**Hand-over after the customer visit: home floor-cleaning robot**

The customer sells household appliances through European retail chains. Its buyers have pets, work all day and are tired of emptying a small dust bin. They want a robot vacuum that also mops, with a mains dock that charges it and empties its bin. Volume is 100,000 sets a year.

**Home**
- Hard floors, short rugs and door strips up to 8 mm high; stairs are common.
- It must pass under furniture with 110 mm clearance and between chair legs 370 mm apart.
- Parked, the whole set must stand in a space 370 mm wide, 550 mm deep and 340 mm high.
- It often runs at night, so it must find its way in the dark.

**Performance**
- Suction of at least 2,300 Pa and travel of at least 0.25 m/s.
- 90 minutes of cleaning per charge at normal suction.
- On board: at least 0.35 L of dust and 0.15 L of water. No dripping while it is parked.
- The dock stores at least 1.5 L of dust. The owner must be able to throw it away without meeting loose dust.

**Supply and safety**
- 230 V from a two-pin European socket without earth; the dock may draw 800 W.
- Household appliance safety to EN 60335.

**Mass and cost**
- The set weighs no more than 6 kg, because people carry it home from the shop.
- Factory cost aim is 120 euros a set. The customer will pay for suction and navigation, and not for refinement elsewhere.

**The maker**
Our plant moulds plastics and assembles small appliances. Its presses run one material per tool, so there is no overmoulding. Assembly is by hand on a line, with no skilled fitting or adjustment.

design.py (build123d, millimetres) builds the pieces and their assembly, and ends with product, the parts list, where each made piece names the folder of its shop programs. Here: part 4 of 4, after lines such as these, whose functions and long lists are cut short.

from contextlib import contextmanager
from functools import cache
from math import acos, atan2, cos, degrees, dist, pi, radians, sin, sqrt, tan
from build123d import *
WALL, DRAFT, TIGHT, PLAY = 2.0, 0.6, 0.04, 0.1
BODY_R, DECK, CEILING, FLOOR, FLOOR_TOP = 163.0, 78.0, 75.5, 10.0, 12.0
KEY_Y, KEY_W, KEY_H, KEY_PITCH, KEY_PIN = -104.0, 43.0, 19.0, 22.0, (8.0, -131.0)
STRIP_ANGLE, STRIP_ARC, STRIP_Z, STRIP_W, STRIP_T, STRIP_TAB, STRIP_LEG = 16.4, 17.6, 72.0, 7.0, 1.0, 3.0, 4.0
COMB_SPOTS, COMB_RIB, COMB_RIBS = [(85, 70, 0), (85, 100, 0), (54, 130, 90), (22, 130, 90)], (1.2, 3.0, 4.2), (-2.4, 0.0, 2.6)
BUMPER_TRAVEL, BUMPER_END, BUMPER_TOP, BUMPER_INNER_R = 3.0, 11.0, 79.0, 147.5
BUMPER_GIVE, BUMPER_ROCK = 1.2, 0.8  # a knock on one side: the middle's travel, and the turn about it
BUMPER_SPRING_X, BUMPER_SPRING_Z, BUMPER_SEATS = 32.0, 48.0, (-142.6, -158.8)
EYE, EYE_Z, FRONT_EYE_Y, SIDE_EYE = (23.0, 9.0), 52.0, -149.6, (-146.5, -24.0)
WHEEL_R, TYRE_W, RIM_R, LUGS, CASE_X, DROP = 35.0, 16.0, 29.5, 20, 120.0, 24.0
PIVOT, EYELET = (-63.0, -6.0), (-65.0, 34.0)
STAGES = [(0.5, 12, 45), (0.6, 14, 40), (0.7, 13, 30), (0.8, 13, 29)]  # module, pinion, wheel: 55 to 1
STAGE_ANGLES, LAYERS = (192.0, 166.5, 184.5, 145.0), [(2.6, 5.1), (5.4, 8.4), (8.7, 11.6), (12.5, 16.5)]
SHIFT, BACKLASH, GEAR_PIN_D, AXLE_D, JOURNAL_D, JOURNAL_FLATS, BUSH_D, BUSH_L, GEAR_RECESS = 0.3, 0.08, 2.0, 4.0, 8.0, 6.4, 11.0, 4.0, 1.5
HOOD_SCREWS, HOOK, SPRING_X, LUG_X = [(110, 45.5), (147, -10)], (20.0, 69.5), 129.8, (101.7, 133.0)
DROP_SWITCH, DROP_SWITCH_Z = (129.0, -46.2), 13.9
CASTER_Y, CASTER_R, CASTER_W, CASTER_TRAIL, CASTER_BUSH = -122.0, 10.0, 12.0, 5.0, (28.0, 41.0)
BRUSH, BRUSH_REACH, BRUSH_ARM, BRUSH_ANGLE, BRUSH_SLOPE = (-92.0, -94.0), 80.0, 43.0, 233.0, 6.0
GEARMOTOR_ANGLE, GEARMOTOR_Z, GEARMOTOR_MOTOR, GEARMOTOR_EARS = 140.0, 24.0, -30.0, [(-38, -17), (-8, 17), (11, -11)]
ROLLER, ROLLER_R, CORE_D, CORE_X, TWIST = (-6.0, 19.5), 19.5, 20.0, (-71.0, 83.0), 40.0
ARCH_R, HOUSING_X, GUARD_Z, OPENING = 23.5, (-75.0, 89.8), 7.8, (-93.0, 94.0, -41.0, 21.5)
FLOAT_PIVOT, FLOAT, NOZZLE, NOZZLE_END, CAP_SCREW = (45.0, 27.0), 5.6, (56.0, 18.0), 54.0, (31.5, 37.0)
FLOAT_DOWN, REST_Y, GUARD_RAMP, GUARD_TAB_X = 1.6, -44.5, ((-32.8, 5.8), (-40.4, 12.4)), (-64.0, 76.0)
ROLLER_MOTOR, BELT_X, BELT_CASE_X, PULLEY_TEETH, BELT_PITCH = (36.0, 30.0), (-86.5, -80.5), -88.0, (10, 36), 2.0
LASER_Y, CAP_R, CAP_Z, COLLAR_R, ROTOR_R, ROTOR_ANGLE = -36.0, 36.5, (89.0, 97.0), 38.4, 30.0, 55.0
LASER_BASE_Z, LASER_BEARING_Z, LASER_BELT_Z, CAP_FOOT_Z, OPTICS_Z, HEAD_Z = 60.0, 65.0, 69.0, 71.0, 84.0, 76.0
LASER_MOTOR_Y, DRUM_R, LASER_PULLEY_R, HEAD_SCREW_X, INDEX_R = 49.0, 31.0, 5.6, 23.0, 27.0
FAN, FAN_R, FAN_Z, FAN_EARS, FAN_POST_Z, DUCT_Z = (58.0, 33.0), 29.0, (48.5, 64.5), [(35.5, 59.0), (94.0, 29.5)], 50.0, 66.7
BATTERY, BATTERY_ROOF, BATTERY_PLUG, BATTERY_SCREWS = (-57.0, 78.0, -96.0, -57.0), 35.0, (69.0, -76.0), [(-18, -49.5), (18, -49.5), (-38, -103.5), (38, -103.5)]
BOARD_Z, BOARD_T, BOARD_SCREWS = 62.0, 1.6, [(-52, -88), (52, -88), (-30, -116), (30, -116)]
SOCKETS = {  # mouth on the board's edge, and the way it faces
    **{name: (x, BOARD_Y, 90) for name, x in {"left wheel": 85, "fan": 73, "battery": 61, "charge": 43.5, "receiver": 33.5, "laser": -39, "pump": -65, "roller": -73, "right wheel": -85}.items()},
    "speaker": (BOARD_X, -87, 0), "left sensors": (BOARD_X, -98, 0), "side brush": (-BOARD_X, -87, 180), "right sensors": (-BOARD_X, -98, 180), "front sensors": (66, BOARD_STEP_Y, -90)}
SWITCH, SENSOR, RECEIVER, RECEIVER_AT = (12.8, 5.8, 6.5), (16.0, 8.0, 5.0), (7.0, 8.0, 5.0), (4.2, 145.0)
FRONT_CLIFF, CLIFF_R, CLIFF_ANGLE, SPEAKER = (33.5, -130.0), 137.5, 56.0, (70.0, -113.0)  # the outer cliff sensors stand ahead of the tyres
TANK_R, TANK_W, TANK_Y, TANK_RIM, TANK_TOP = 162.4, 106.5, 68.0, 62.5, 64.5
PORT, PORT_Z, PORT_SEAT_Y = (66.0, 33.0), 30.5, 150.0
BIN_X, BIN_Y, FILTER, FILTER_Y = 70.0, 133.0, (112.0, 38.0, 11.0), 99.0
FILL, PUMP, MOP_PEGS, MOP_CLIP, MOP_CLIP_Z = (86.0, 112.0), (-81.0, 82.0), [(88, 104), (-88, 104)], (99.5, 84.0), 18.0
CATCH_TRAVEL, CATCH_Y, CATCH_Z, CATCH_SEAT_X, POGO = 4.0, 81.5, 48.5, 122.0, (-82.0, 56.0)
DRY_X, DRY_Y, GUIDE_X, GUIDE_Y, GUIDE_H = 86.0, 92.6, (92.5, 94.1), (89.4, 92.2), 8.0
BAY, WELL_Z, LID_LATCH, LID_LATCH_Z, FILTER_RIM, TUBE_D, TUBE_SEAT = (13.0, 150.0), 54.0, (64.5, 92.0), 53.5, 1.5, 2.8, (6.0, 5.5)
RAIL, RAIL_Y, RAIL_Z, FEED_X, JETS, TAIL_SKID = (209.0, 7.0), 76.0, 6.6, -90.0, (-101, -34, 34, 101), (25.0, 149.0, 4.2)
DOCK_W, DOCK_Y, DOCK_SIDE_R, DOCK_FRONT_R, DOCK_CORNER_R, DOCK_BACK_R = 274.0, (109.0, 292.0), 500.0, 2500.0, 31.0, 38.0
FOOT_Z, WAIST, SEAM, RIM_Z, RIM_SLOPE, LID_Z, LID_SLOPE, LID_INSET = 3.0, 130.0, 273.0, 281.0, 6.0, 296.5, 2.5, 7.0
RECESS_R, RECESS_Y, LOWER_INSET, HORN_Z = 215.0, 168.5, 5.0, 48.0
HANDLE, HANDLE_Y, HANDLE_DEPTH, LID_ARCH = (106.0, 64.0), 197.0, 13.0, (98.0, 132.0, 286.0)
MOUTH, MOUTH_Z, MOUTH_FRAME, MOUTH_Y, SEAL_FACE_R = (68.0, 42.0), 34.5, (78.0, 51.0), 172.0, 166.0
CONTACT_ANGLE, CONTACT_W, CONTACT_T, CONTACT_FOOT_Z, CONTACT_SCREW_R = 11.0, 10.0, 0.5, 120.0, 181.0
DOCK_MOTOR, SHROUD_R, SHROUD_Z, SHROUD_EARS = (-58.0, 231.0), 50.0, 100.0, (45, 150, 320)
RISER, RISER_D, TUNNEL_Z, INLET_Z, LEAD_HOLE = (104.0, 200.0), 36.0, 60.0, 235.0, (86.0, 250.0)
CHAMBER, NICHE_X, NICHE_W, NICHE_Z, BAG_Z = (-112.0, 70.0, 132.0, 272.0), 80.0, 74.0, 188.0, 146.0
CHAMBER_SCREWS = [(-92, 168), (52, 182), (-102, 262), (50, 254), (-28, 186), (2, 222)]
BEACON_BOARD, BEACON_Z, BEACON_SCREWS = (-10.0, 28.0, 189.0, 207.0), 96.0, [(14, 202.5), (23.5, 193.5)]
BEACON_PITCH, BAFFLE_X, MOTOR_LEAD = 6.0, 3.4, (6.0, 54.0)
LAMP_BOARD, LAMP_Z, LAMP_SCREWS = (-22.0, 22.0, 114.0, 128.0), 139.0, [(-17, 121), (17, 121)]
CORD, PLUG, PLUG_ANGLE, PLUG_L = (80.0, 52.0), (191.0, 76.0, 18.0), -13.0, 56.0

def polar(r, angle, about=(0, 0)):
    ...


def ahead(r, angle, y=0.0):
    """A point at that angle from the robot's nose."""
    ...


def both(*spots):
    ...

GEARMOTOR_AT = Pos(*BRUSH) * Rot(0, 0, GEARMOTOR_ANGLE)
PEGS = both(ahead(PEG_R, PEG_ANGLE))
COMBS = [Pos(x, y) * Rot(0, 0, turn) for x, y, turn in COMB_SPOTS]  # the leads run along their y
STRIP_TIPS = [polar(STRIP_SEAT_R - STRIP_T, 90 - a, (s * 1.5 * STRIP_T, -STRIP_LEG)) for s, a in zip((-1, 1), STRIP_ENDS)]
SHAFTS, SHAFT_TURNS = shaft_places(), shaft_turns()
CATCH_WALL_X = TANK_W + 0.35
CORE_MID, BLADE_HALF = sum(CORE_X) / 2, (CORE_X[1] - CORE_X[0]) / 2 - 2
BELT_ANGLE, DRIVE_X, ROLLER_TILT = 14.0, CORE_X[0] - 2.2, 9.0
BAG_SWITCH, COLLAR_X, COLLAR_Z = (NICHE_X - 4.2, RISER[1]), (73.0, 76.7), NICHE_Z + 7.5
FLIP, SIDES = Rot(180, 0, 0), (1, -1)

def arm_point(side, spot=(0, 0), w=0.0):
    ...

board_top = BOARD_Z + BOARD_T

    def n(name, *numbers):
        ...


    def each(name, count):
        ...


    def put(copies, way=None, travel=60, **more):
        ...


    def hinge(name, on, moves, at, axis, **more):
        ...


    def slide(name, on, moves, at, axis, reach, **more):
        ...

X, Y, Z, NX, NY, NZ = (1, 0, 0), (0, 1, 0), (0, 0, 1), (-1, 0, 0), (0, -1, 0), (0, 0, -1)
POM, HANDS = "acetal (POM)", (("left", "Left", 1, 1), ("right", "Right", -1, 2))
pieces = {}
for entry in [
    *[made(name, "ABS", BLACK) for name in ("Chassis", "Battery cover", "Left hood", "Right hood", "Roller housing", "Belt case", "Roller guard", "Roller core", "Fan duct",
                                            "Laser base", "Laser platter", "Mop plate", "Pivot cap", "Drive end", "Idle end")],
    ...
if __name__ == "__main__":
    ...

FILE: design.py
    bodies = {
        "dock": [],
        "dock lid": n("Dock lid"), "dust bag": n("Dust bag") + n("Bag flap"), "dock fan": n("Dock impeller"),
        "robot": [*n("Chassis"), *each("Microswitch", 2), *each("Switch lever", 2), *each("Bumper switch", 2), *each("Bumper switch lever", 2), *each("Cliff sensor", 4), *each("Wall sensor", 2),
                  *n("Speaker"), *each("Pivot pin", 2), *n("Left hood"), *n("Right hood"), *each("Hood screw", 4),
                  *each("Arm spring", 2), *n("Brush gearmotor"), *n("Brush motor cap"), *each("Gearmotor screw", 3), *each("Pivot cap", 2), *each("Pivot cap screw", 2), *n("Inlet duct"), *n("Inlet seal"), *n("Fan"),
                  *each("Fan mount", 2), *each("Fan spacer", 2), *each("Fan screw", 2), *n("Fan duct"), *n("Fan seal"), *n("Tank seal"), *n("Main board"), *each("Board screw", 4),
                  *n("Battery"), *n("Battery connector"), *n("Battery cover"), *each("Battery screw", 4),
                  *n("Laser base"), *n("Laser bearing inner"), *n("Power coil"), *n("Index sensor"), *n("Laser motor"), *each("Laser motor screw", 2), *n("Laser belt"),
                  *n("Turret cap"), *each("Cap screw", 4), *each("Laser screw", 4), *n("Top shell"), *each("Shell screw", 6), *n("Panel"), *n("Key"), *n("Rear window"), *each("Docking receiver", 2),
                  *each("Charging strip", 2), *each("Bumper spring", 2), *n("Pump connector")],
        "caster": n("Caster fork") + n("Caster axle") + n("Caster stem"), "caster wheel": n("Caster wheel"),
        "side brush": n("Brush shaft") + n("Side brush") + each("Tuft", 2) + n("Brush screw"),
        "roller housing": [*n("Roller housing"), *n("Belt case"), *n("Belt cover"), *each("Belt cover screw", 3), *n("Roller motor"), *each("Roller motor screw", 2), *n("Roller bush"), *n("Stub bush"), *n("Roller belt"),
                           *n("Idle bearing"), *n("Roller guard"), *n("Scraper")],
        "roller": n("Roller pulley") + n("Roller core") + n("Roller blades") + each("Bristle row", 2) + n("Drive end") + n("Idle end") + n("Idle pin"),
        "roller motor": n("Roller motor shaft") + n("Motor pulley"), "fan": n("Fan impeller"),
        "laser": n("Laser platter") + n("Laser bearing outer") + n("Power coil", 2) + n("Laser head") + each("Head screw", 2) + n("Laser rotor"),
        "laser motor": n("Laser motor shaft") + n("Laser pulley"),
        "bumper": n("Bumper") + n("Bumper window") + n("Bumper strip") + each("Bumper screw", 6),
        "tank": n("Tank") + n("Tank top") + n("Fill plug") + n("Port tunnel") + n("Port flap") + each("Catch spring", 2) + n("Pump") + n("Pump connector", 2) + n("Mop plate") + n("Mop cloth")
        + n("Inlet flap") + n("Tube seal") + n("Water rail"),
        "bin lid": n("Bin lid") + n("Filter") + n("Filter rim"),
    }
    joins = [[f"{a}-1" if "-" not in a else a, f"{b}-1" if "-" not in b else b, how] for a, b, how in [
        *[(copy, "Dock foot", "glue") for copy in each("Rubber foot", 4)], ("Lower mount", "Dock motor", "press"),
        ("Lower mount", "Motor shroud", "press"), ("Upper mount", "Dock motor", "press"), ("Motor seal", "Shroud cap", "glue"),
        ("Dock window", "Lower housing", "glue"), ("Port seal", "Dock foot", "glue"), ("Light guide", "Upper housing", "glue"), ("Bag seal", "Bag chamber", "glue"),
        ("Cord bush", "Lower housing", "snap"),
        ("Riser", "Dock foot", "glue"), ("Riser seal", "Duct elbow", "glue"), ("Duct elbow", "Bag chamber", "glue"), ("Motor filter", "Bag chamber", "press"), ("Lid seal", "Bag chamber", "glue"),
        ("Microswitch-3", "Bag chamber", "glue"), ("Bag flap", "Dust bag", "press"),
        *[(copy, "Chassis", "glue") for copy in each("Microswitch", 2) + each("Cliff sensor", 4) + each("Wall sensor", 2) + ["Speaker", "Inlet duct", "Inlet seal", "Pump connector", "Battery connector"]],
        *[(copy, "Chassis", "press") for copy in each("Pivot pin", 2)], *[(copy, "Fan", "press") for copy in each("Fan mount", 2)],
        *[(copy, "Main board", "solder") for copy in each("Bumper switch", 2)], ("Caster axle", "Caster fork", "press"), ("Caster stem", "Caster fork", "press"),
        *[(copy, "Side brush", "glue") for copy in each("Tuft", 2)],
        ("Belt case", "Roller housing", "weld"), ("Roller bush", "Belt case", "press"), ("Stub bush", "Belt cover", "press"),
        ("Motor pulley", "Roller motor shaft", "press"), ("Roller guard", "Roller housing", "snap"), ("Scraper", "Roller guard", "glue"),
        ("Roller blades", "Roller core", "press"), *[(copy, "Roller core", "glue") for copy in each("Bristle row", 2) + ["Drive end", "Idle end"]], ("Idle pin", "Idle end", "press"),
        ("Fan duct", "Top shell", "weld"), ("Fan seal", "Fan duct", "glue"), ("Tank seal", "Fan duct", "glue"), ("Panel", "Top shell", "glue"),
        ("Rear window", "Top shell", "glue"), *[(copy, "Top shell", "glue") for copy in each("Docking receiver", 2) + each("Charging strip", 2)],
        ("Laser bearing inner", "Laser base", "glue"), ("Laser bearing outer", "Laser platter", "glue"), ("Power coil", "Laser base", "glue"), ("Power coil-2", "Laser platter", "glue"),
        ("Index sensor", "Laser base", "glue"), ("Laser pulley", "Laser motor shaft", "press"), ("Laser rotor", "Laser platter", "glue"),
        ("Bumper window", "Bumper", "glue"),
        ("Tank top", "Tank", "weld"), ("Port tunnel", "Tank", "glue"), ("Port flap", "Port tunnel", "press"), ("Fill plug", "Tank top", "press"),
        ("Pump", "Tank", "glue"), ("Pump connector-2", "Tank", "glue"), ("Mop plate", "Tank", "snap"),
        ("Filter rim", "Bin lid", "press"), ("Inlet flap", "Tank", "glue"), ("Water rail", "Tank", "weld"),
        ("Mop cloth", "Mop plate", "glue"),  # hook and loop, so that it comes off for washing
        ("Key", "Top shell", "weld"),  # the shell's two pins are melted over
    ]]
    LATCH_BEND = 5
    released = {"left catch": CATCH_TRAVEL, "right catch": CATCH_TRAVEL}
    joints = [
        {"name": "run", "type": "turn-slide", "on": "dock", "moves": "robot", "at": [0, 0, 0], "axis": list(NY), "about": list(Z), "range": {"slide": [0, 500], "turn": [-180, 180]}, "loose": True,
         "after": {"run.slide": 100}},
        slide("dock lid", "dock", "dock lid", (0, HANDLE_Y, LID_Z), Z, 170, loose=True), slide("dust bag", "dock", "dust bag", (NICHE_X - 4, RISER[1], INLET_Z), Z, 145, loose=True, after={"dock lid": 170}),
        hinge("dock fan", "dock", "dock fan", (*DOCK_MOTOR, 100), Z),
        hinge("caster swivel", "robot", "caster", (0, CASTER_Y, CASTER_BUSH[0] + 6), Z), hinge("caster roll", "caster", "caster wheel", (0, CASTER_Y + CASTER_TRAIL, CASTER_R), X),
        hinge("side brush", "robot", "side brush", (*BRUSH, GEARMOTOR_Z - 2), Z),
        hinge("roller float", "robot", "roller housing", (0, *FLOAT_PIVOT), NX, range=[-FLOAT_DOWN, FLOAT], holds_by="load", lifted=True),
        hinge("roller", "roller housing", "roller", (CORE_MID, *ROLLER), X), hinge("roller motor", "roller housing", "roller motor", (HOUSING_X[0], *ROLLER_MOTOR), X),
        hinge("fan", "robot", "fan", (*FAN, FAN_Z[0]), Z), hinge("laser", "robot", "laser", (0, LASER_Y, LASER_BELT_Z), Z),
        hinge("laser motor", "robot", "laser motor", (0, LASER_Y + LASER_MOTOR_Y, LASER_BASE_Z), Z),
        # The bumper floats on its two pegs: it slides back, and rocks toward a knock on either side, which trips that side's switch alone
        {"name": "bumper", "type": "turn-slide", "on": "robot", "moves": "bumper", "at": [0, PEGS[0][1], EYE_Z], "axis": list(Y), "about": list(Z),
         "range": {"slide": [0, BUMPER_TRAVEL], "turn": [-BUMPER_ROCK, BUMPER_ROCK]}, "after": {"bumper.slide": BUMPER_GIVE}},
        slide("tank", "robot", "tank", (0, TANK_Y, CATCH_Z), Y, 110, comes_out=True, after={"run.slide": 300, **released}),
        slide("bin lid", "tank", "bin lid", (0, FILTER_Y, TANK_TOP), Z, 40, comes_out=True, holds_by=["Bin lid-1", "Tank top-1"],
              after={"run.slide": 300, **released, "tank": 110, "left lid latch": LATCH_BEND, "right lid latch": LATCH_BEND}),
    ]
    couples = [{"follows": "roller motor", "drive": "roller", "between": ["Roller pulley-1", "Motor pulley-1"], "belt": "Roller belt-1"},
               {"follows": "laser motor", "drive": "laser", "between": ["Laser platter-1", "Laser pulley-1"], "belt": "Laser belt-1"}]
    drives = [{"joint": "side brush", "by": ["Brush gearmotor-1", "Brush shaft-1"], "rated": 0.04, "peak": 0.15, "speed": 900},
              {"joint": "roller", "by": ["Roller motor-1", "Roller motor shaft-1"], "rated": 0.03, "peak": 0.15, "speed": 7800},
              {"joint": "laser", "by": ["Laser motor-1", "Laser motor shaft-1"], "rated": 0.003, "peak": 0.009, "speed": 1800},
              {"joint": "fan", "by": ["Fan-1", "Fan impeller-1"], "rated": 0.008, "peak": 0.02, "speed": 156000},
              {"joint": "dock fan", "by": ["Dock motor-1", "Dock impeller-1"], "rated": 0.14, "peak": 0.4, "speed": 210000}]
    stops = [{"joint": "roller float", "at": -FLOAT_DOWN, "between": ["Roller housing-1", "Chassis-1"]}, {"joint": "roller float", "at": FLOAT, "between": ["Roller guard-1", "Chassis-1"]},
             *[{"joint": "bumper.slide", "at": at, "between": ["Bumper-1", "Top shell-1"]} for at in (0, BUMPER_TRAVEL)]]
    springs, bends, wheel_groups = [], [["Bumper switch lever-1", "Bumper-1"], ["Bumper switch lever-2", "Bumper-1"], ["Bag switch lever-1", "Dust bag-1"]], []
    for hand, Hand, s, k in HANDS:
        case, cover, out, back = f"{Hand} gearcase-1", f"{Hand} gear cover-1", (s, 0, 0), (-s, 0, 0)
        pins, case_screws, motor_screws = n("Gear pin", *range(3 * k - 2, 3 * k + 1)), n("Gearcase screw", *range(4 * k - 3, 4 * k + 1)), n("Wheel motor screw", 2 * k - 1, 2 * k)
        gears = [f"{name}-{k}" for name in ("Motor pinion", "First gear", "Second gear", "Third gear", "Output gear")]
        shafts = [f"{hand} {name}" for name in ("motor", "first gear", "second gear", "third gear", "wheel")]
        bodies[f"{hand} arm"] = [case, cover, f"Wheel motor-{k}", f"Axle bush-{k}", f"Cover bush-{k}", *pins, *case_screws, *motor_screws]
        bodies.update({shaft: [gear] for shaft, gear in zip(shafts, gears)})
        bodies[shafts[0]] += n("Wheel motor shaft", k)
        bodies[shafts[4]] += n("Axle", k) + n("Wheel hub", k) + n("Tyre", k)
        bodies[f"{hand} catch"] = n("Tank catch", k)
        joins += [[a, b, "press"] for a, b in [*[(pin, case) for pin in pins], (f"Axle bush-{k}", case), (f"Cover bush-{k}", cover), (gears[0], f"Wheel motor shaft-{k}"), (f"Axle-{k}", gears[4]),
                                               (f"Axle-{k}", f"Wheel hub-{k}"), (f"Tyre-{k}", f"Wheel hub-{k}")]]
        joints += [hinge(f"{hand} drop", "robot", f"{hand} arm", arm_point(s, PIVOT), NX, range=[0, DROP], lifted=True),
                   *[hinge(shaft, f"{hand} arm", shaft, arm_point(s, spot, 4), X) for shaft, spot in zip(shafts, SHAFTS)],
                   slide(f"{hand} catch", "tank", f"{hand} catch", (s * CATCH_SEAT_X, CATCH_Y, CATCH_Z), back, CATCH_TRAVEL)]
        couples += [{"follows": shafts[i], "drive": shafts[i + 1], "ratio": -STAGES[i][2] / STAGES[i][1], "between": gears[i:i + 2]} for i in (3, 2, 1, 0)]
        drives.append({"joint": shafts[4], "by": [f"Wheel motor-{k}", f"Wheel motor shaft-{k}"], "rated": 0.25, "peak": 0.6, "speed": 490})
        stops += [{"joint": f"{hand} drop", "at": 0, "between": [case, f"{Hand} hood-1"]}, {"joint": f"{hand} drop", "at": DROP, "between": [case, "Chassis-1"]},
                  *[{"joint": f"{hand} catch", "at": at, "between": [f"Tank catch-{k}", "Tank-1"]} for at in (0, CATCH_TRAVEL)]]
        springs += [{"copy": f"Arm spring-{k}", "from": [f"{hand} arm", [s * SPRING_X, EYELET[0] + 3.2, HOOK[1]]], "to": ["robot", [s * SPRING_X, HOOK[0] - 1.4, HOOK[1]]]},
                    {"copy": f"Bumper spring-{k}", "from": ["robot", [s * BUMPER_SPRING_X, BUMPER_SEATS[0], BUMPER_SPRING_Z]], "to": ["bumper", [s * BUMPER_SPRING_X, BUMPER_SEATS[1], BUMPER_SPRING_Z]]},
                    {"copy": f"Catch spring-{k}", "from": ["tank", [s * CATCH_WALL_X, CATCH_Y, CATCH_Z]], "to": [f"{hand} catch", [s * CATCH_SEAT_X, CATCH_Y, CATCH_Z]]}]
        bends.append([f"Switch lever-{k}", cover])
        wheel_groups += [{"group": f"{hand} module", "steps": [
            put([case]), put(n("Axle bush", k), back), put(pins, out), put(n("Wheel motor", k) + n("Wheel motor shaft", k), back), put(motor_screws, out),
            *[put([gear], out) for gear in gears], {"group": f"{hand} cover", "steps": [put([cover]), put(n("Cover bush", k), back)]}, put(f"@{hand} cover", out), put(case_screws, out),
            {"group": f"{hand} tyre", "steps": [put(n("Wheel hub", k)), put(n("Tyre", k), back)]}, put(f"@{hand} tyre", back), put(n("Axle", k), back)]},
            put(f"@{hand} module", Z, 100), put(n("Pivot pin", k), out)]

    robot_order = [
        put("Chassis"), put(each("Cliff sensor", 4) + each("Wall sensor", 2) + n("Speaker"), Z, 80), *[put(n("Microswitch", k) + n("Switch lever", k), Z, 80) for k in (1, 2)],
        {"group": "caster", "steps": [put("Caster fork"), put("Caster wheel", NZ), put("Caster axle", X)]}, put("@caster", NZ), put("Caster stem", Z),
        *wheel_groups, put(n("Left hood") + n("Right hood"), Z, 80), put(each("Hood screw", 4), Z), put(each("Arm spring", 2), Z),
        put(n("Brush gearmotor") + n("Brush motor cap") + n("Brush shaft"), Z, 80), put(each("Gearmotor screw", 3), Z),
        {"group": "roller module", "steps": [
            put("Belt case"), put("Roller bush", X), put(n("Roller motor") + n("Roller motor shaft"), X), put(each("Roller motor screw", 2), NX), put("Roller housing", X),
            put("Roller pulley", NX), put("Motor pulley", NX), put("Roller belt", in_place="wound"),
            {"group": "belt cover", "steps": [put("Belt cover"), put("Stub bush", X)]}, put("@belt cover", NX), put(each("Belt cover screw", 3), NX)]},
        put("@roller module", Z, 90), put(each("Pivot cap", 2), Z), put(each("Pivot cap screw", 2), Z), put("Inlet duct", Y), put("Inlet seal", Y), put("Pump connector", Y), put("Battery connector", NZ),
        {"group": "fan", "steps": [put(n("Fan") + n("Fan impeller")), put(each("Fan mount", 2), in_place="threaded")]},  # squeezed through the ears
        put("@fan", Z), put(each("Fan spacer", 2), Z), put(each("Fan screw", 2), Z),
        {"group": "laser unit", "steps": [
            put("Laser base"), put(n("Power coil") + n("Index sensor"), Z), put(n("Laser motor") + n("Laser motor shaft"), NZ), put(each("Laser motor screw", 2), Z), put("Laser pulley", Z),
            put(n("Laser bearing inner") + n("Laser bearing outer"), Z), put("Laser platter", Z), put(n("Power coil", 2), Z), put("Laser head", Z), put(each("Head screw", 2), Z),
            put("Laser belt", in_place="wound"), put("Laser rotor", Z), put("Turret cap", Z), put(each("Cap screw", 4), Z)]},
        put("@laser unit", Z), put(each("Laser screw", 4), Z),
        {"group": "board", "steps": [put("Main board"), *[put(n("Bumper switch", k) + n("Bumper switch lever", k), Z) for k in (1, 2)]]}, put("@board", Z), put(each("Board screw", 4), Z),
        put(each("Bumper spring", 2), NY),
        {"group": "tank", "steps": [
            put("Tank"), {"group": "port", "steps": [put("Port tunnel"), put("Port flap", Y)]}, put("@port", Y), put("Water rail", NZ), put("Inlet flap", path=[[0, 5, 0], [0, 0, 60]]),
            put("Pump", Z), put("Tube seal", Z), put(n("Pump connector", 2), NY),
            *[step for k, s in ((1, 1), (2, -1)) for step in ({"group": f"catch {k}", "steps": [put(n("Tank catch", k)), put(n("Catch spring", k), (-s, 0, 0))]}, put(f"@catch {k}", Z))],
            put("Tank top", Z), put("Fill plug", Z), {"group": "bin lid", "steps": [put("Bin lid"), put(n("Filter") + n("Filter rim"), Z)]}, put("@bin lid", Z)]},
        put("@tank", Z, 80),
        {"group": "top", "steps": [put("Top shell"), put("Key", NZ), put("Fan duct", NZ), put(n("Fan seal") + n("Tank seal"), NZ), put("Rear window", NZ), put(each("Docking receiver", 2), NZ),
                                   put(each("Charging strip", 2), Y), put("Panel", Z)]},
        put("@top", Z, 90), put(each("Shell screw", 6), NZ, 80),
        {"group": "bumper", "steps": [put("Bumper"), put("Bumper window", NY, 190)]},
        put("@bumper", Z, 90), put("Bumper strip", NZ), put(each("Bumper screw", 6), NZ), put("Battery", NZ), put("Battery cover", NZ), put(each("Battery screw", 4), NZ),
        {"group": "roller", "steps": [put("Roller core"), put("Roller blades", X, 170), put("Bristle row", Z), put(n("Bristle row", 2), NZ), put("Drive end", NX), put("Idle end", X),
                                      put("Idle bearing", X), put("Idle pin", X)]},
        put("@roller", turn={"at": [DRIVE_X, ROLLER[0], ROLLER[1] - JOURNAL_D / 2], "axis": list(Y), "angle": ROLLER_TILT}, path=[[5, 0, -0.8], [0, 0, -50]]),
        {"group": "guard", "steps": [put("Roller guard"), put("Scraper", NZ)]}, put("@guard", NZ),
        {"group": "side brush", "steps": [put("Side brush"), *[put(n("Tuft", k), (*polar(1, BRUSH_ANGLE + a), -tan(radians(BRUSH_SLOPE)))) for k, a in ((1, 0), (2, 180))]]},
        put("@side brush", NZ), put("Brush screw", NZ),
        put("Mop plate", NZ), put("Mop cloth", NZ),
    ]
    order = [
        put("Dock foot"), put(each("Rubber foot", 4) + n("Duct cover"), NZ), put(each("Duct screw", 4), NZ), put("Power board", Z, 90), put(each("Power board screw", 4), Z),
        put("Motor shroud", Z, 90), put(each("Shroud screw", 3), Z, 110), put("Lower mount", Z, 110), put(n("Dock motor") + n("Dock impeller"), Z, 110), put("Upper mount", Z), put("Shroud cap", Z),
        put(each("Shroud cap screw", 3), Z), put("Motor seal", Z),
        {"group": "lower housing", "steps": [put("Lower housing"), *[put(n("Dock contact", k), path=[[*polar(8, 90 + s * CONTACT_ANGLE), 0], [0, 0, -130]]) for k, s in ((1, 1), (2, -1))],
                                             put(each("Contact screw", 2), NZ, 130), put("Beacon board", NZ, 110), put(each("Beacon screw", 2), NZ, 110), put("Dock window", NY), put("Cord bush", Y)]},
        put("@lower housing", Z, 140), put(each("Dock screw", 4), NZ, 90), put("Port seal", NY), put("Riser", Z, 90),
        {"group": "upper housing", "steps": [put("Upper housing"), put("Lamp board", Z, 150), put(each("Lamp screw", 2), Z, 150), put("Light guide", path=[[0, 3.2, 0], [0, 0, 150]])]}, put("@upper housing", Z, 110),
        {"group": "bag chamber", "steps": [put("Bag chamber"), put("Duct elbow", X), put("Riser seal", NZ), put("Bag seal", NX, 20), put(n("Microswitch", 3) + n("Bag switch lever"), Z, 120), put("Lid seal", Z)]},
        put("@bag chamber", Z, 180), put(each("Chamber screw", len(CHAMBER_SCREWS)), Z, 180), put("Motor filter", Z, 180), put(n("Dust bag") + n("Bag flap"), Z, 170), put("Dock lid", Z), put("Mains plug", Z),
        {"group": "robot", "steps": robot_order}, put("@robot", NY, 150),
    ]

    def lead(d, finish, *way, aside=0.0):
        """A cable through these points, or that far beside them; a body's name holds for the points after it."""
        points, owners = [], []
        for item in way:
            if isinstance(item, str):
                body = item
            else:
                points.append(Vector(item))
                owners.append(body)
        steps = [(b - a).normalized() for a, b in zip(points, points[1:])]
        ways = [(a + b).normalized() for a, b in zip(steps[:1] + steps, steps + steps[-1:])]
        across = ways[0].cross(Vector(Z if abs(ways[0].Z) < 0.9 else Y))
        for k, heading in enumerate(ways):
            across = (across - heading * across.dot(heading)).normalized()
            points[k] += across * aside
        return {"d": d, "finish": finish, "through": [[body, [round(v, 2) for v in p], [round(v, 3) for v in w]] for body, p, w in zip(owners, points, ways)]}

    def pair(d, *way):
        """A red and a black wire side by side."""
        return lead(d, RED, *way, aside=d / 2), lead(d, SLEEVE, *way, aside=-d / 2)

    def socket(name):
        """The mouth of a socket on the main board, and the straight length in front of it."""
        x, y, way = SOCKETS[name]
        return "robot", (x, y, board_top + 2.4), (*polar(5, way, (x, y)), board_top + 2.4)

    def combed(d, slot, layer, count=len(COMBS)):
        """The way of a lead through the first so many combs, in their inner (0) or outer (1) slot, under that many other leads."""
        x, z = sum(COMB_RIBS[slot:slot + 2]) / 2, CEILING - (layer + 0.5) * d - PLAY
        return [tuple((comb * Pos(x, y, z)).position) for comb in COMBS[:count] for y in (-2 * COMB_RIB[1], 0, 2 * COMB_RIB[1])]

    def side(s, *points):
        return [(s * x, y, z) for x, y, z in points]

    SLEEVE, RED, PALE, CLEAR_TUBE = "black rubber", "red plastic", "white plastic", "clear"
    cord_y = DOCK_Y[1] - LOWER_INSET
    terminals = [tuple((GEARMOTOR_AT * Pos(GEARMOTOR_MOTOR, s * 10.5, GEARMOTOR_Z + 26.5)).position) for s in SIDES]
    tube_z, sensor_top = TANK_RIM - TUBE_SEAT[1] / 2, FLOOR_TOP + SENSOR[2]
    encoder = polar(9, STAGE_ANGLES[0] - 90, SHAFTS[0])
    # Robot rails: 14.4 V, 5 A from the battery through fuse F1; 5 V, 1.5 A from step-down converter U2; 3.3 V, 0.5 A from regulator U3; charge 24 V from the dock, 0.8 A to 16.8 V by charger U7 with Q6 and L2.
    #   The power key or the dock starts U2, and controller U1 keeps it on or lets it go; off, the robot draws 0.2 mA. Q7 (fan), Q8 (5 V: laser and pump) and Q9 (3.3 V: all sensors) are on only while it runs.
    #   Wheel motors (held to 0.85 A, which is 0.6 N m at the wheel) and their Hall encoders: H-bridges U4 and U5, which also brake by shorting the windings; five-way sleeved leads from J3 and J4.
    #   Side brush (0.5 A): Q1, resettable fuse F2, J5. Roller (2 A): Q2, resettable fuse F3, J6. U8 reads their shunts, and U1 stops a brush that jams.
    #   Fan (2.1 A, own driver, speed and tacho lines): J7. Pump (5 V): Q3, J9, over the spring-pin connector.
    #   Laser motor (5 V): Q4; laser head over the coil pair, and index sensor: J8. Speaker: Q5, J10. Battery and its thermistor (white wire), over their connector: J1. Charging strips: J2.
    #   Outer cliff sensors, drop switches and wall sensor: J11, J12. Front cliff sensors and front sensor: J13. Docking receivers: J14. Bumper switches: SW3, SW4. All go to U1; either key stops the drives.
    # Dock rails: 230 V, 3.3 A from the cord through fuse F1 and relay K1 to the suction motor (J2), with suppressor C2 across it; 24 V, 0.9 A from module PS1; 5 V from U2.
    #   Contacts: J3. They carry only a 1 mA probe until controller U1 reads the robot's 10 k across them; it then closes Q2 (fuse F2), reads the charging current on a shunt, and runs the motor if the bag is in.
    #   Beacon: J4. Lamp and bag switch: J5, by way of the lamp board; it has a fifth, empty pole, so that the two plugs can't be swapped.
    #   The dock's leads are plugged at the power board before the lower housing comes down, and the bag switch at the lamp board before the chamber does; their loops give the length for it.
    # Wires to a sensor, the fan, a small board or a wheel module are drawn as one or two sleeves, and their plugs are left off
    cables = [
        *[lead(1.6, finish, *socket("battery"), (61, -72, 63), (63, -69, 54), (*BATTERY_PLUG, BATTERY_ROOF + 2.8), aside=aside) for finish, aside in ((RED, 1.6), (PALE, 0), (SLEEVE, -1.6))],
        lead(2.6, SLEEVE, *socket("fan"), (72, -66, 62), (61, -48, 57), (58, -20, 56), (FAN[0], FAN[1] - FAN_R, 56)),
        *[lead(3, SLEEVE, *socket(f"{hand} wheel"), *side(s, (84, -71, 63), (79, -70, 50), (72, -66, 43), (66, -61, 49), (71, -60, 55)),
               f"{hand} arm", *[arm_point(s, encoder, w) for w in (-41, -35.8)]) for hand, _, s, _ in HANDS],
        lead(1.2, RED, *socket("side brush"), (-113, -90, 61), (-108, -98, 56), (-97, -106, 55), (-84, -117, 55), terminals[0]),
        lead(1.2, SLEEVE, *socket("side brush"), (-112, -85, 60), (-104, -88, 55), (-92, -97, 55), (-72, -103, 55), terminals[1]),
        lead(1.3, RED, *socket("roller"), (-71, -70, 64), (-59, -54, 58), (-55, -14, 58), (-44, 8, 56), (-31, 22, 50), "roller housing", (-33, 32, 42), (-41.2, 33.4, 40.5), aside=0.7),
        lead(1.3, SLEEVE, *socket("roller"), (-71, -70, 64), (-59, -54, 58), (-55, -14, 58), (-44, 8, 56), (-34, 23, 50), "roller housing", (-37.5, 31, 38), (-37.5, 35, 26), (-41.2, 38.6, 19.5), aside=-0.7),
        *pair(1, *socket("pump"), (-70, -68, 68), (-80, -50, 64), (POGO[0], -10, 60), (POGO[0], 45, POGO[1]), (POGO[0], TANK_Y - 5, POGO[1])),
        *pair(1, "tank", (POGO[0], TANK_Y + 5.1, POGO[1]), (POGO[0], 78, 54.5), (PUMP[0], 80, FLOOR_TOP + 36)),
        lead(TUBE_D, CLEAR_TUBE, "tank", (PUMP[0] - 6, 86, FLOOR_TOP + 16), (-89.6, 85, 37), (-89.4, 83, 48), (-86, 84, 56.5), (PUMP[0], 88.5, tube_z), (PUMP[0], DRY_Y, tube_z), (PUMP[0], DRY_Y + 4, tube_z),
             (-83, 103, 52), (-84, 110, 34), (-82, 113, 15)),
        lead(TUBE_D, CLEAR_TUBE, "tank", (PUMP[0] - 7, RAIL_Y + 4, 26), (FEED_X, RAIL_Y + 1, 20), (FEED_X, RAIL_Y, FLOOR_TOP + 1), (FEED_X, RAIL_Y, FLOOR)),
        lead(2, PALE, *socket("laser"), (-39, -71, 62), (-32, -62, 55), (-12, -44, 54), (0, LASER_Y - 2, 58), (0, LASER_Y - 4.5, 68.5)),
        lead(1, RED, *socket("laser"), (-40, -71, 61), (-35, -58, 54), (-26, -16, 54), (-22, 4, 50), (-15, 12, 46.6), (-9.2, LASER_Y + LASER_MOTOR_Y, 47.8), aside=-0.5),
        lead(1, SLEEVE, *socket("laser"), (-40, -71, 61), (-35, -58, 54), (-26, -16, 54), (-18, 2, 50), (-6, 9, 45.5), (4, 11.5, 45.5), (9.2, LASER_Y + LASER_MOTOR_Y, 47.8), aside=0.5),
        lead(1.6, PALE, *socket("laser"), (-38, -71, 61), (-29, -63, 53), (8, -52, 52), (24, -39, 54), (INDEX_R, LASER_Y, 58), (INDEX_R, LASER_Y, LASER_BASE_Z + WALL)),
        # The lower coil feeds the upper one across a gap, by induction
        *pair(0.5, "laser", (0, LASER_Y + 8, HEAD_Z - 1), (0, LASER_Y + 12, HEAD_Z - 0.9), (0, LASER_Y + 16, HEAD_Z)),
        lead(1.6, RED, *socket("charge"), (48, -66, 68), (62, -36, 70), (86, -4, 70), (88, 40, 71), *combed(1.6, 1, 1, 2), (83, 119, STRIP_Z), (73, 134, STRIP_Z), (*STRIP_TIPS[1], STRIP_Z)),
        lead(1.6, SLEEVE, *socket("charge"), (46.5, -65, 68), (60, -35, 70), (84, -3, 70), (86, 40, 72), *combed(1.6, 1, 0), (-8, 137, 74), (-19, 147, STRIP_Z), (-STRIP_TIPS[0][0], STRIP_TIPS[0][1], STRIP_Z)),
        *[lead(1.4, PALE, *socket("receiver"), (41, -68, 68.5 - drop), (58, -34, 70 - drop), (82, -2, 69.5 - drop), (83.5, 40, 71 - drop), *combed(1.4, 0, layer), (x + 4, 132, 71.5), (x, 139, 70), (x, y, 69.5))
          for (layer, drop), (x, y) in zip(((1, 1.4), (0, 0)), both(RECEIVER_AT))],
        *pair(0.9, *socket("speaker"), (113, -88, 59), (104, -97, 42), (82, -110, 24), (SPEAKER[0] + 4, SPEAKER[1], FLOOR_TOP + 4)),
        *[wire for hand, s in (("left", 1), ("right", -1))
          for wire in (*pair(0.9, *socket(f"{hand} sensors"), *side(s, (112, -96, 58), (117, -88, 42), (122, -78, 24), (126, -66, 19.8), (126, -57, 19.8), (126, DROP_SWITCH[1] - SWITCH[1] / 2, 19.8))),
                       lead(1.8, PALE, *socket(f"{hand} sensors"), *side(s, (111, -98, 57), (113, -90, 42), (113, -83, 26), (*ahead(CLIFF_R - 1, CLIFF_ANGLE - 1), sensor_top))))],
        lead(1.6, PALE, *socket("right sensors"), (-116, -95, 66), (-123, -85, 66), (-133, -73, 67), (-141, -57, 67), (-144, -42, 62), (-144, -30, 55), (*SIDE_EYE, EYE_Z + 1)),
        lead(1.6, PALE, *socket("front sensors"), (65, -129, 60), (62, -122, 50), (50, -114, 40), (39, -124, 24), (*FRONT_CLIFF, sensor_top)),
        lead(1.6, PALE, *socket("front sensors"), (66.5, -128, 60), (64, -120, 50), (42, -106, 42), (-24, -104, 40), (-40, -116, 32), (-38, -126, 22), (-FRONT_CLIFF[0], FRONT_CLIFF[1], sensor_top)),
        lead(1.6, PALE, *socket("front sensors"), (65, -128, 59), (58, -118, 54), (40, -122, 56), (18, -134, 56), (2, -142, 54), (0, FRONT_EYE_Y, EYE_Z + 1)),

        lead(5.8, SLEEVE, "dock", (CORD[0], 270, 28), (78, 270, 46), (64, 272, 74), (66, 272, 104), (84, 268, 112), (98, 266, 92), (94, 266, 68), (CORD[0] + 2, 270, CORD[1] + 2), (CORD[0], cord_y - 7, CORD[1]),
             (CORD[0], cord_y + 10, CORD[1]), (98, 312, 46), (134, 304, 36), (157, 285, 30), (179, 256, 27), (195, 219, 21),
             (202, 189, 13), (199, 160, 10), (191, 138, 8), (182, 129, 16), (186, 139, 28), (199, 165, 31), (214, 199, 31), (221, 208, 21), (213, 196, 9), (197, 198, 4), (185, 188, 4), (194, 175, 3),
             (215, 170, 3), (226, 151, 3), (219, 131, 3), (214, 124, 9), (228, 138, 12), (228, 160, 12), (222, 176, 15), (236, 203, 17), (241, 210, 9), (232, 205, 4), (224, 207, 12), (230, 217, 24), (229, 209, 33),
             (216, 169, 29), (207, 143, 19), (*polar(PLUG_L, 90 + PLUG_ANGLE, PLUG), PLUG[2])),
        lead(4, RED, "dock", (92, 247, 28), (88, 246, 44), (66, 243, 54), (30, 240, 56), *[(x, DOCK_MOTOR[1] + MOTOR_LEAD[0], MOTOR_LEAD[1]) for x in (0, -14, -31.5)]),
        lead(1.6, RED, "dock", (27, 230, 24), (27, 231, 50), (22, 252, 70), (16, 272, 88), (18, 262, 108), (33, 225, 110), (36, 192, 112), (35.2, 181.5, CONTACT_FOOT_Z - 0.7)),
        lead(1.6, SLEEVE, "dock", (29, 230, 24), (29, 231, 50), (24, 252, 70), (18, 272, 88), (16, 262, 110), (6, 228, 111), (-8, 196, 111), (-20, 178, 112), (-30.4, 179.6, CONTACT_FOOT_Z - 0.7)),
        lead(1.8, PALE, "dock", (38, 230, 24), (38, 231, 50), (42, 254, 68), (38, 274, 84), (26, 262, 98), (8, 232, 95), (0, 214, BEACON_Z - 2.4), (0, BEACON_BOARD[3], BEACON_Z - 2.4)),
        *pair(1.6, "dock", (52, 230, 24), (54, 232, 60), (66, 246, 84), (78, 249, 110), (85, 250, WAIST), (82, 240, 143), (79, 215, 146), (79, 160, 146), (70, 126, 146), (40, 120, 150),
              (16, 123, LAMP_Z + 14), (6.5, 124.5, LAMP_Z + 7.6)),
        *pair(0.9, "dock", (-7, 124.5, LAMP_Z + 7.6), (-5, 123, 162), (20, 122, 220), (50, 122, 240), (76, 128, 210), (80, 150, 172), (78, 196, 168), (BAG_SWITCH[0], BAG_SWITCH[1] + 9, 176),
              (BAG_SWITCH[0], BAG_SWITCH[1] + 10, NICHE_Z - 4), (BAG_SWITCH[0], BAG_SWITCH[1] + 10, NICHE_Z + 1), (BAG_SWITCH[0], BAG_SWITCH[1] + SWITCH[0] / 2, NICHE_Z + 3)),
    ]

    flap_z = FLOAT_PIVOT[1] + NOZZLE[1] / 2 + 1.5
    out_turn = degrees(250 / WHEEL_R)
    spot_turn = 50 * (CASE_X - 1 - TYRE_W / 2) / WHEEL_R
    product = {
        "name": "Robot vacuum and mop with self-emptying dock",
        "yearly": 100000,
        "pieces": pieces, "bodies": bodies, "joins": joins, "joints": joints, "couples": couples, "drives": drives, "stops": stops, "springs": springs, "bends": bends,
        "limbs": [{"name": "port flap", "of": "Port flap-1", "box": [[-30, PORT_SEAT_Y - 0.1, 16], [30, PORT_SEAT_Y + 2, PORT_Z + 7.2]], "at": [0, PORT_SEAT_Y + 0.7, PORT_Z + 7.2], "axis": list(X), "range": [0, 60]},
                  {"name": "inlet flap", "of": "Inlet flap-1", "box": [[-32, TANK_Y, 14], [32, TANK_Y + 4, flap_z]], "at": [0, TANK_Y + 2.8, flap_z], "axis": list(X), "range": [0, 75]},
                  *[{"name": f"{hand} lid latch", "of": "Bin lid-1", "box": [[s * LID_LATCH[0] - 2.5, LID_LATCH[1] - 6, LID_LATCH_Z - 4], [s * LID_LATCH[0] + 2.5, LID_LATCH[1] + 6, TANK_RIM - 0.2]],
                     "at": [s * (LID_LATCH[0] - 0.9), LID_LATCH[1], TANK_RIM - 0.2], "axis": [0, s, 0], "range": [0, LATCH_BEND]} for hand, _, s, _ in HANDS],
                  {"name": "key", "of": "Key-1", "box": [[-KEY_W / 2, KEY_PIN[1] + 4, BOARD_Z], [KEY_W / 2, KEY_Y + KEY_H / 2, DECK + 2]], "at": [0, KEY_PIN[1] + 4, CEILING - 0.6], "axis": list(NX), "range": [0, 2]}],
        "cables": cables, "order": order,
        "show": [{"move": {"dock fan": 720, "port flap": 55}, "seconds": 0.8}, {"move": {"port flap": 0, "inlet flap": 70, "laser": 180}, "seconds": 0.5},
                 {"move": {"run.slide": 250, "left wheel": out_turn, "right wheel": out_turn, "caster roll": degrees(250 / CASTER_R), "side brush": 720, "roller": 720, "laser": 900, "fan": 720},
                  "seconds": 2.4, "steady": True},
                 {"move": {"bumper.slide": BUMPER_TRAVEL, "roller float": FLOAT, "laser": 990, "side brush": 810}, "seconds": 0.4},
                 {"move": {"bumper.slide": 0, "roller float": 0, "caster swivel": 90, "laser": 1080, "side brush": 900}, "seconds": 0.4},
                 {"move": {"run.turn": 50, "left wheel": out_turn - spot_turn, "right wheel": out_turn + spot_turn, "side brush": 1260, "roller": 1080, "laser": 1440, "fan": 1080}, "seconds": 1.5, "steady": True}],
        "spec": {"grams": 5450, "volts": 230, "watts": 780,
                 "flows": [{"of": "air", "in": [0, 20, FLOAT_PIVOT[1]], "out": [0, FILTER_Y, FLOAT_PIVOT[1]], "open": {"inlet flap": 75}, "bore": 12},
                           {"of": "air", "in": [0, MOUTH_Y + 3, MOUTH_Z], "out": [NICHE_X + 2, RISER[1], INLET_Z], "bore": 28}]},
    }
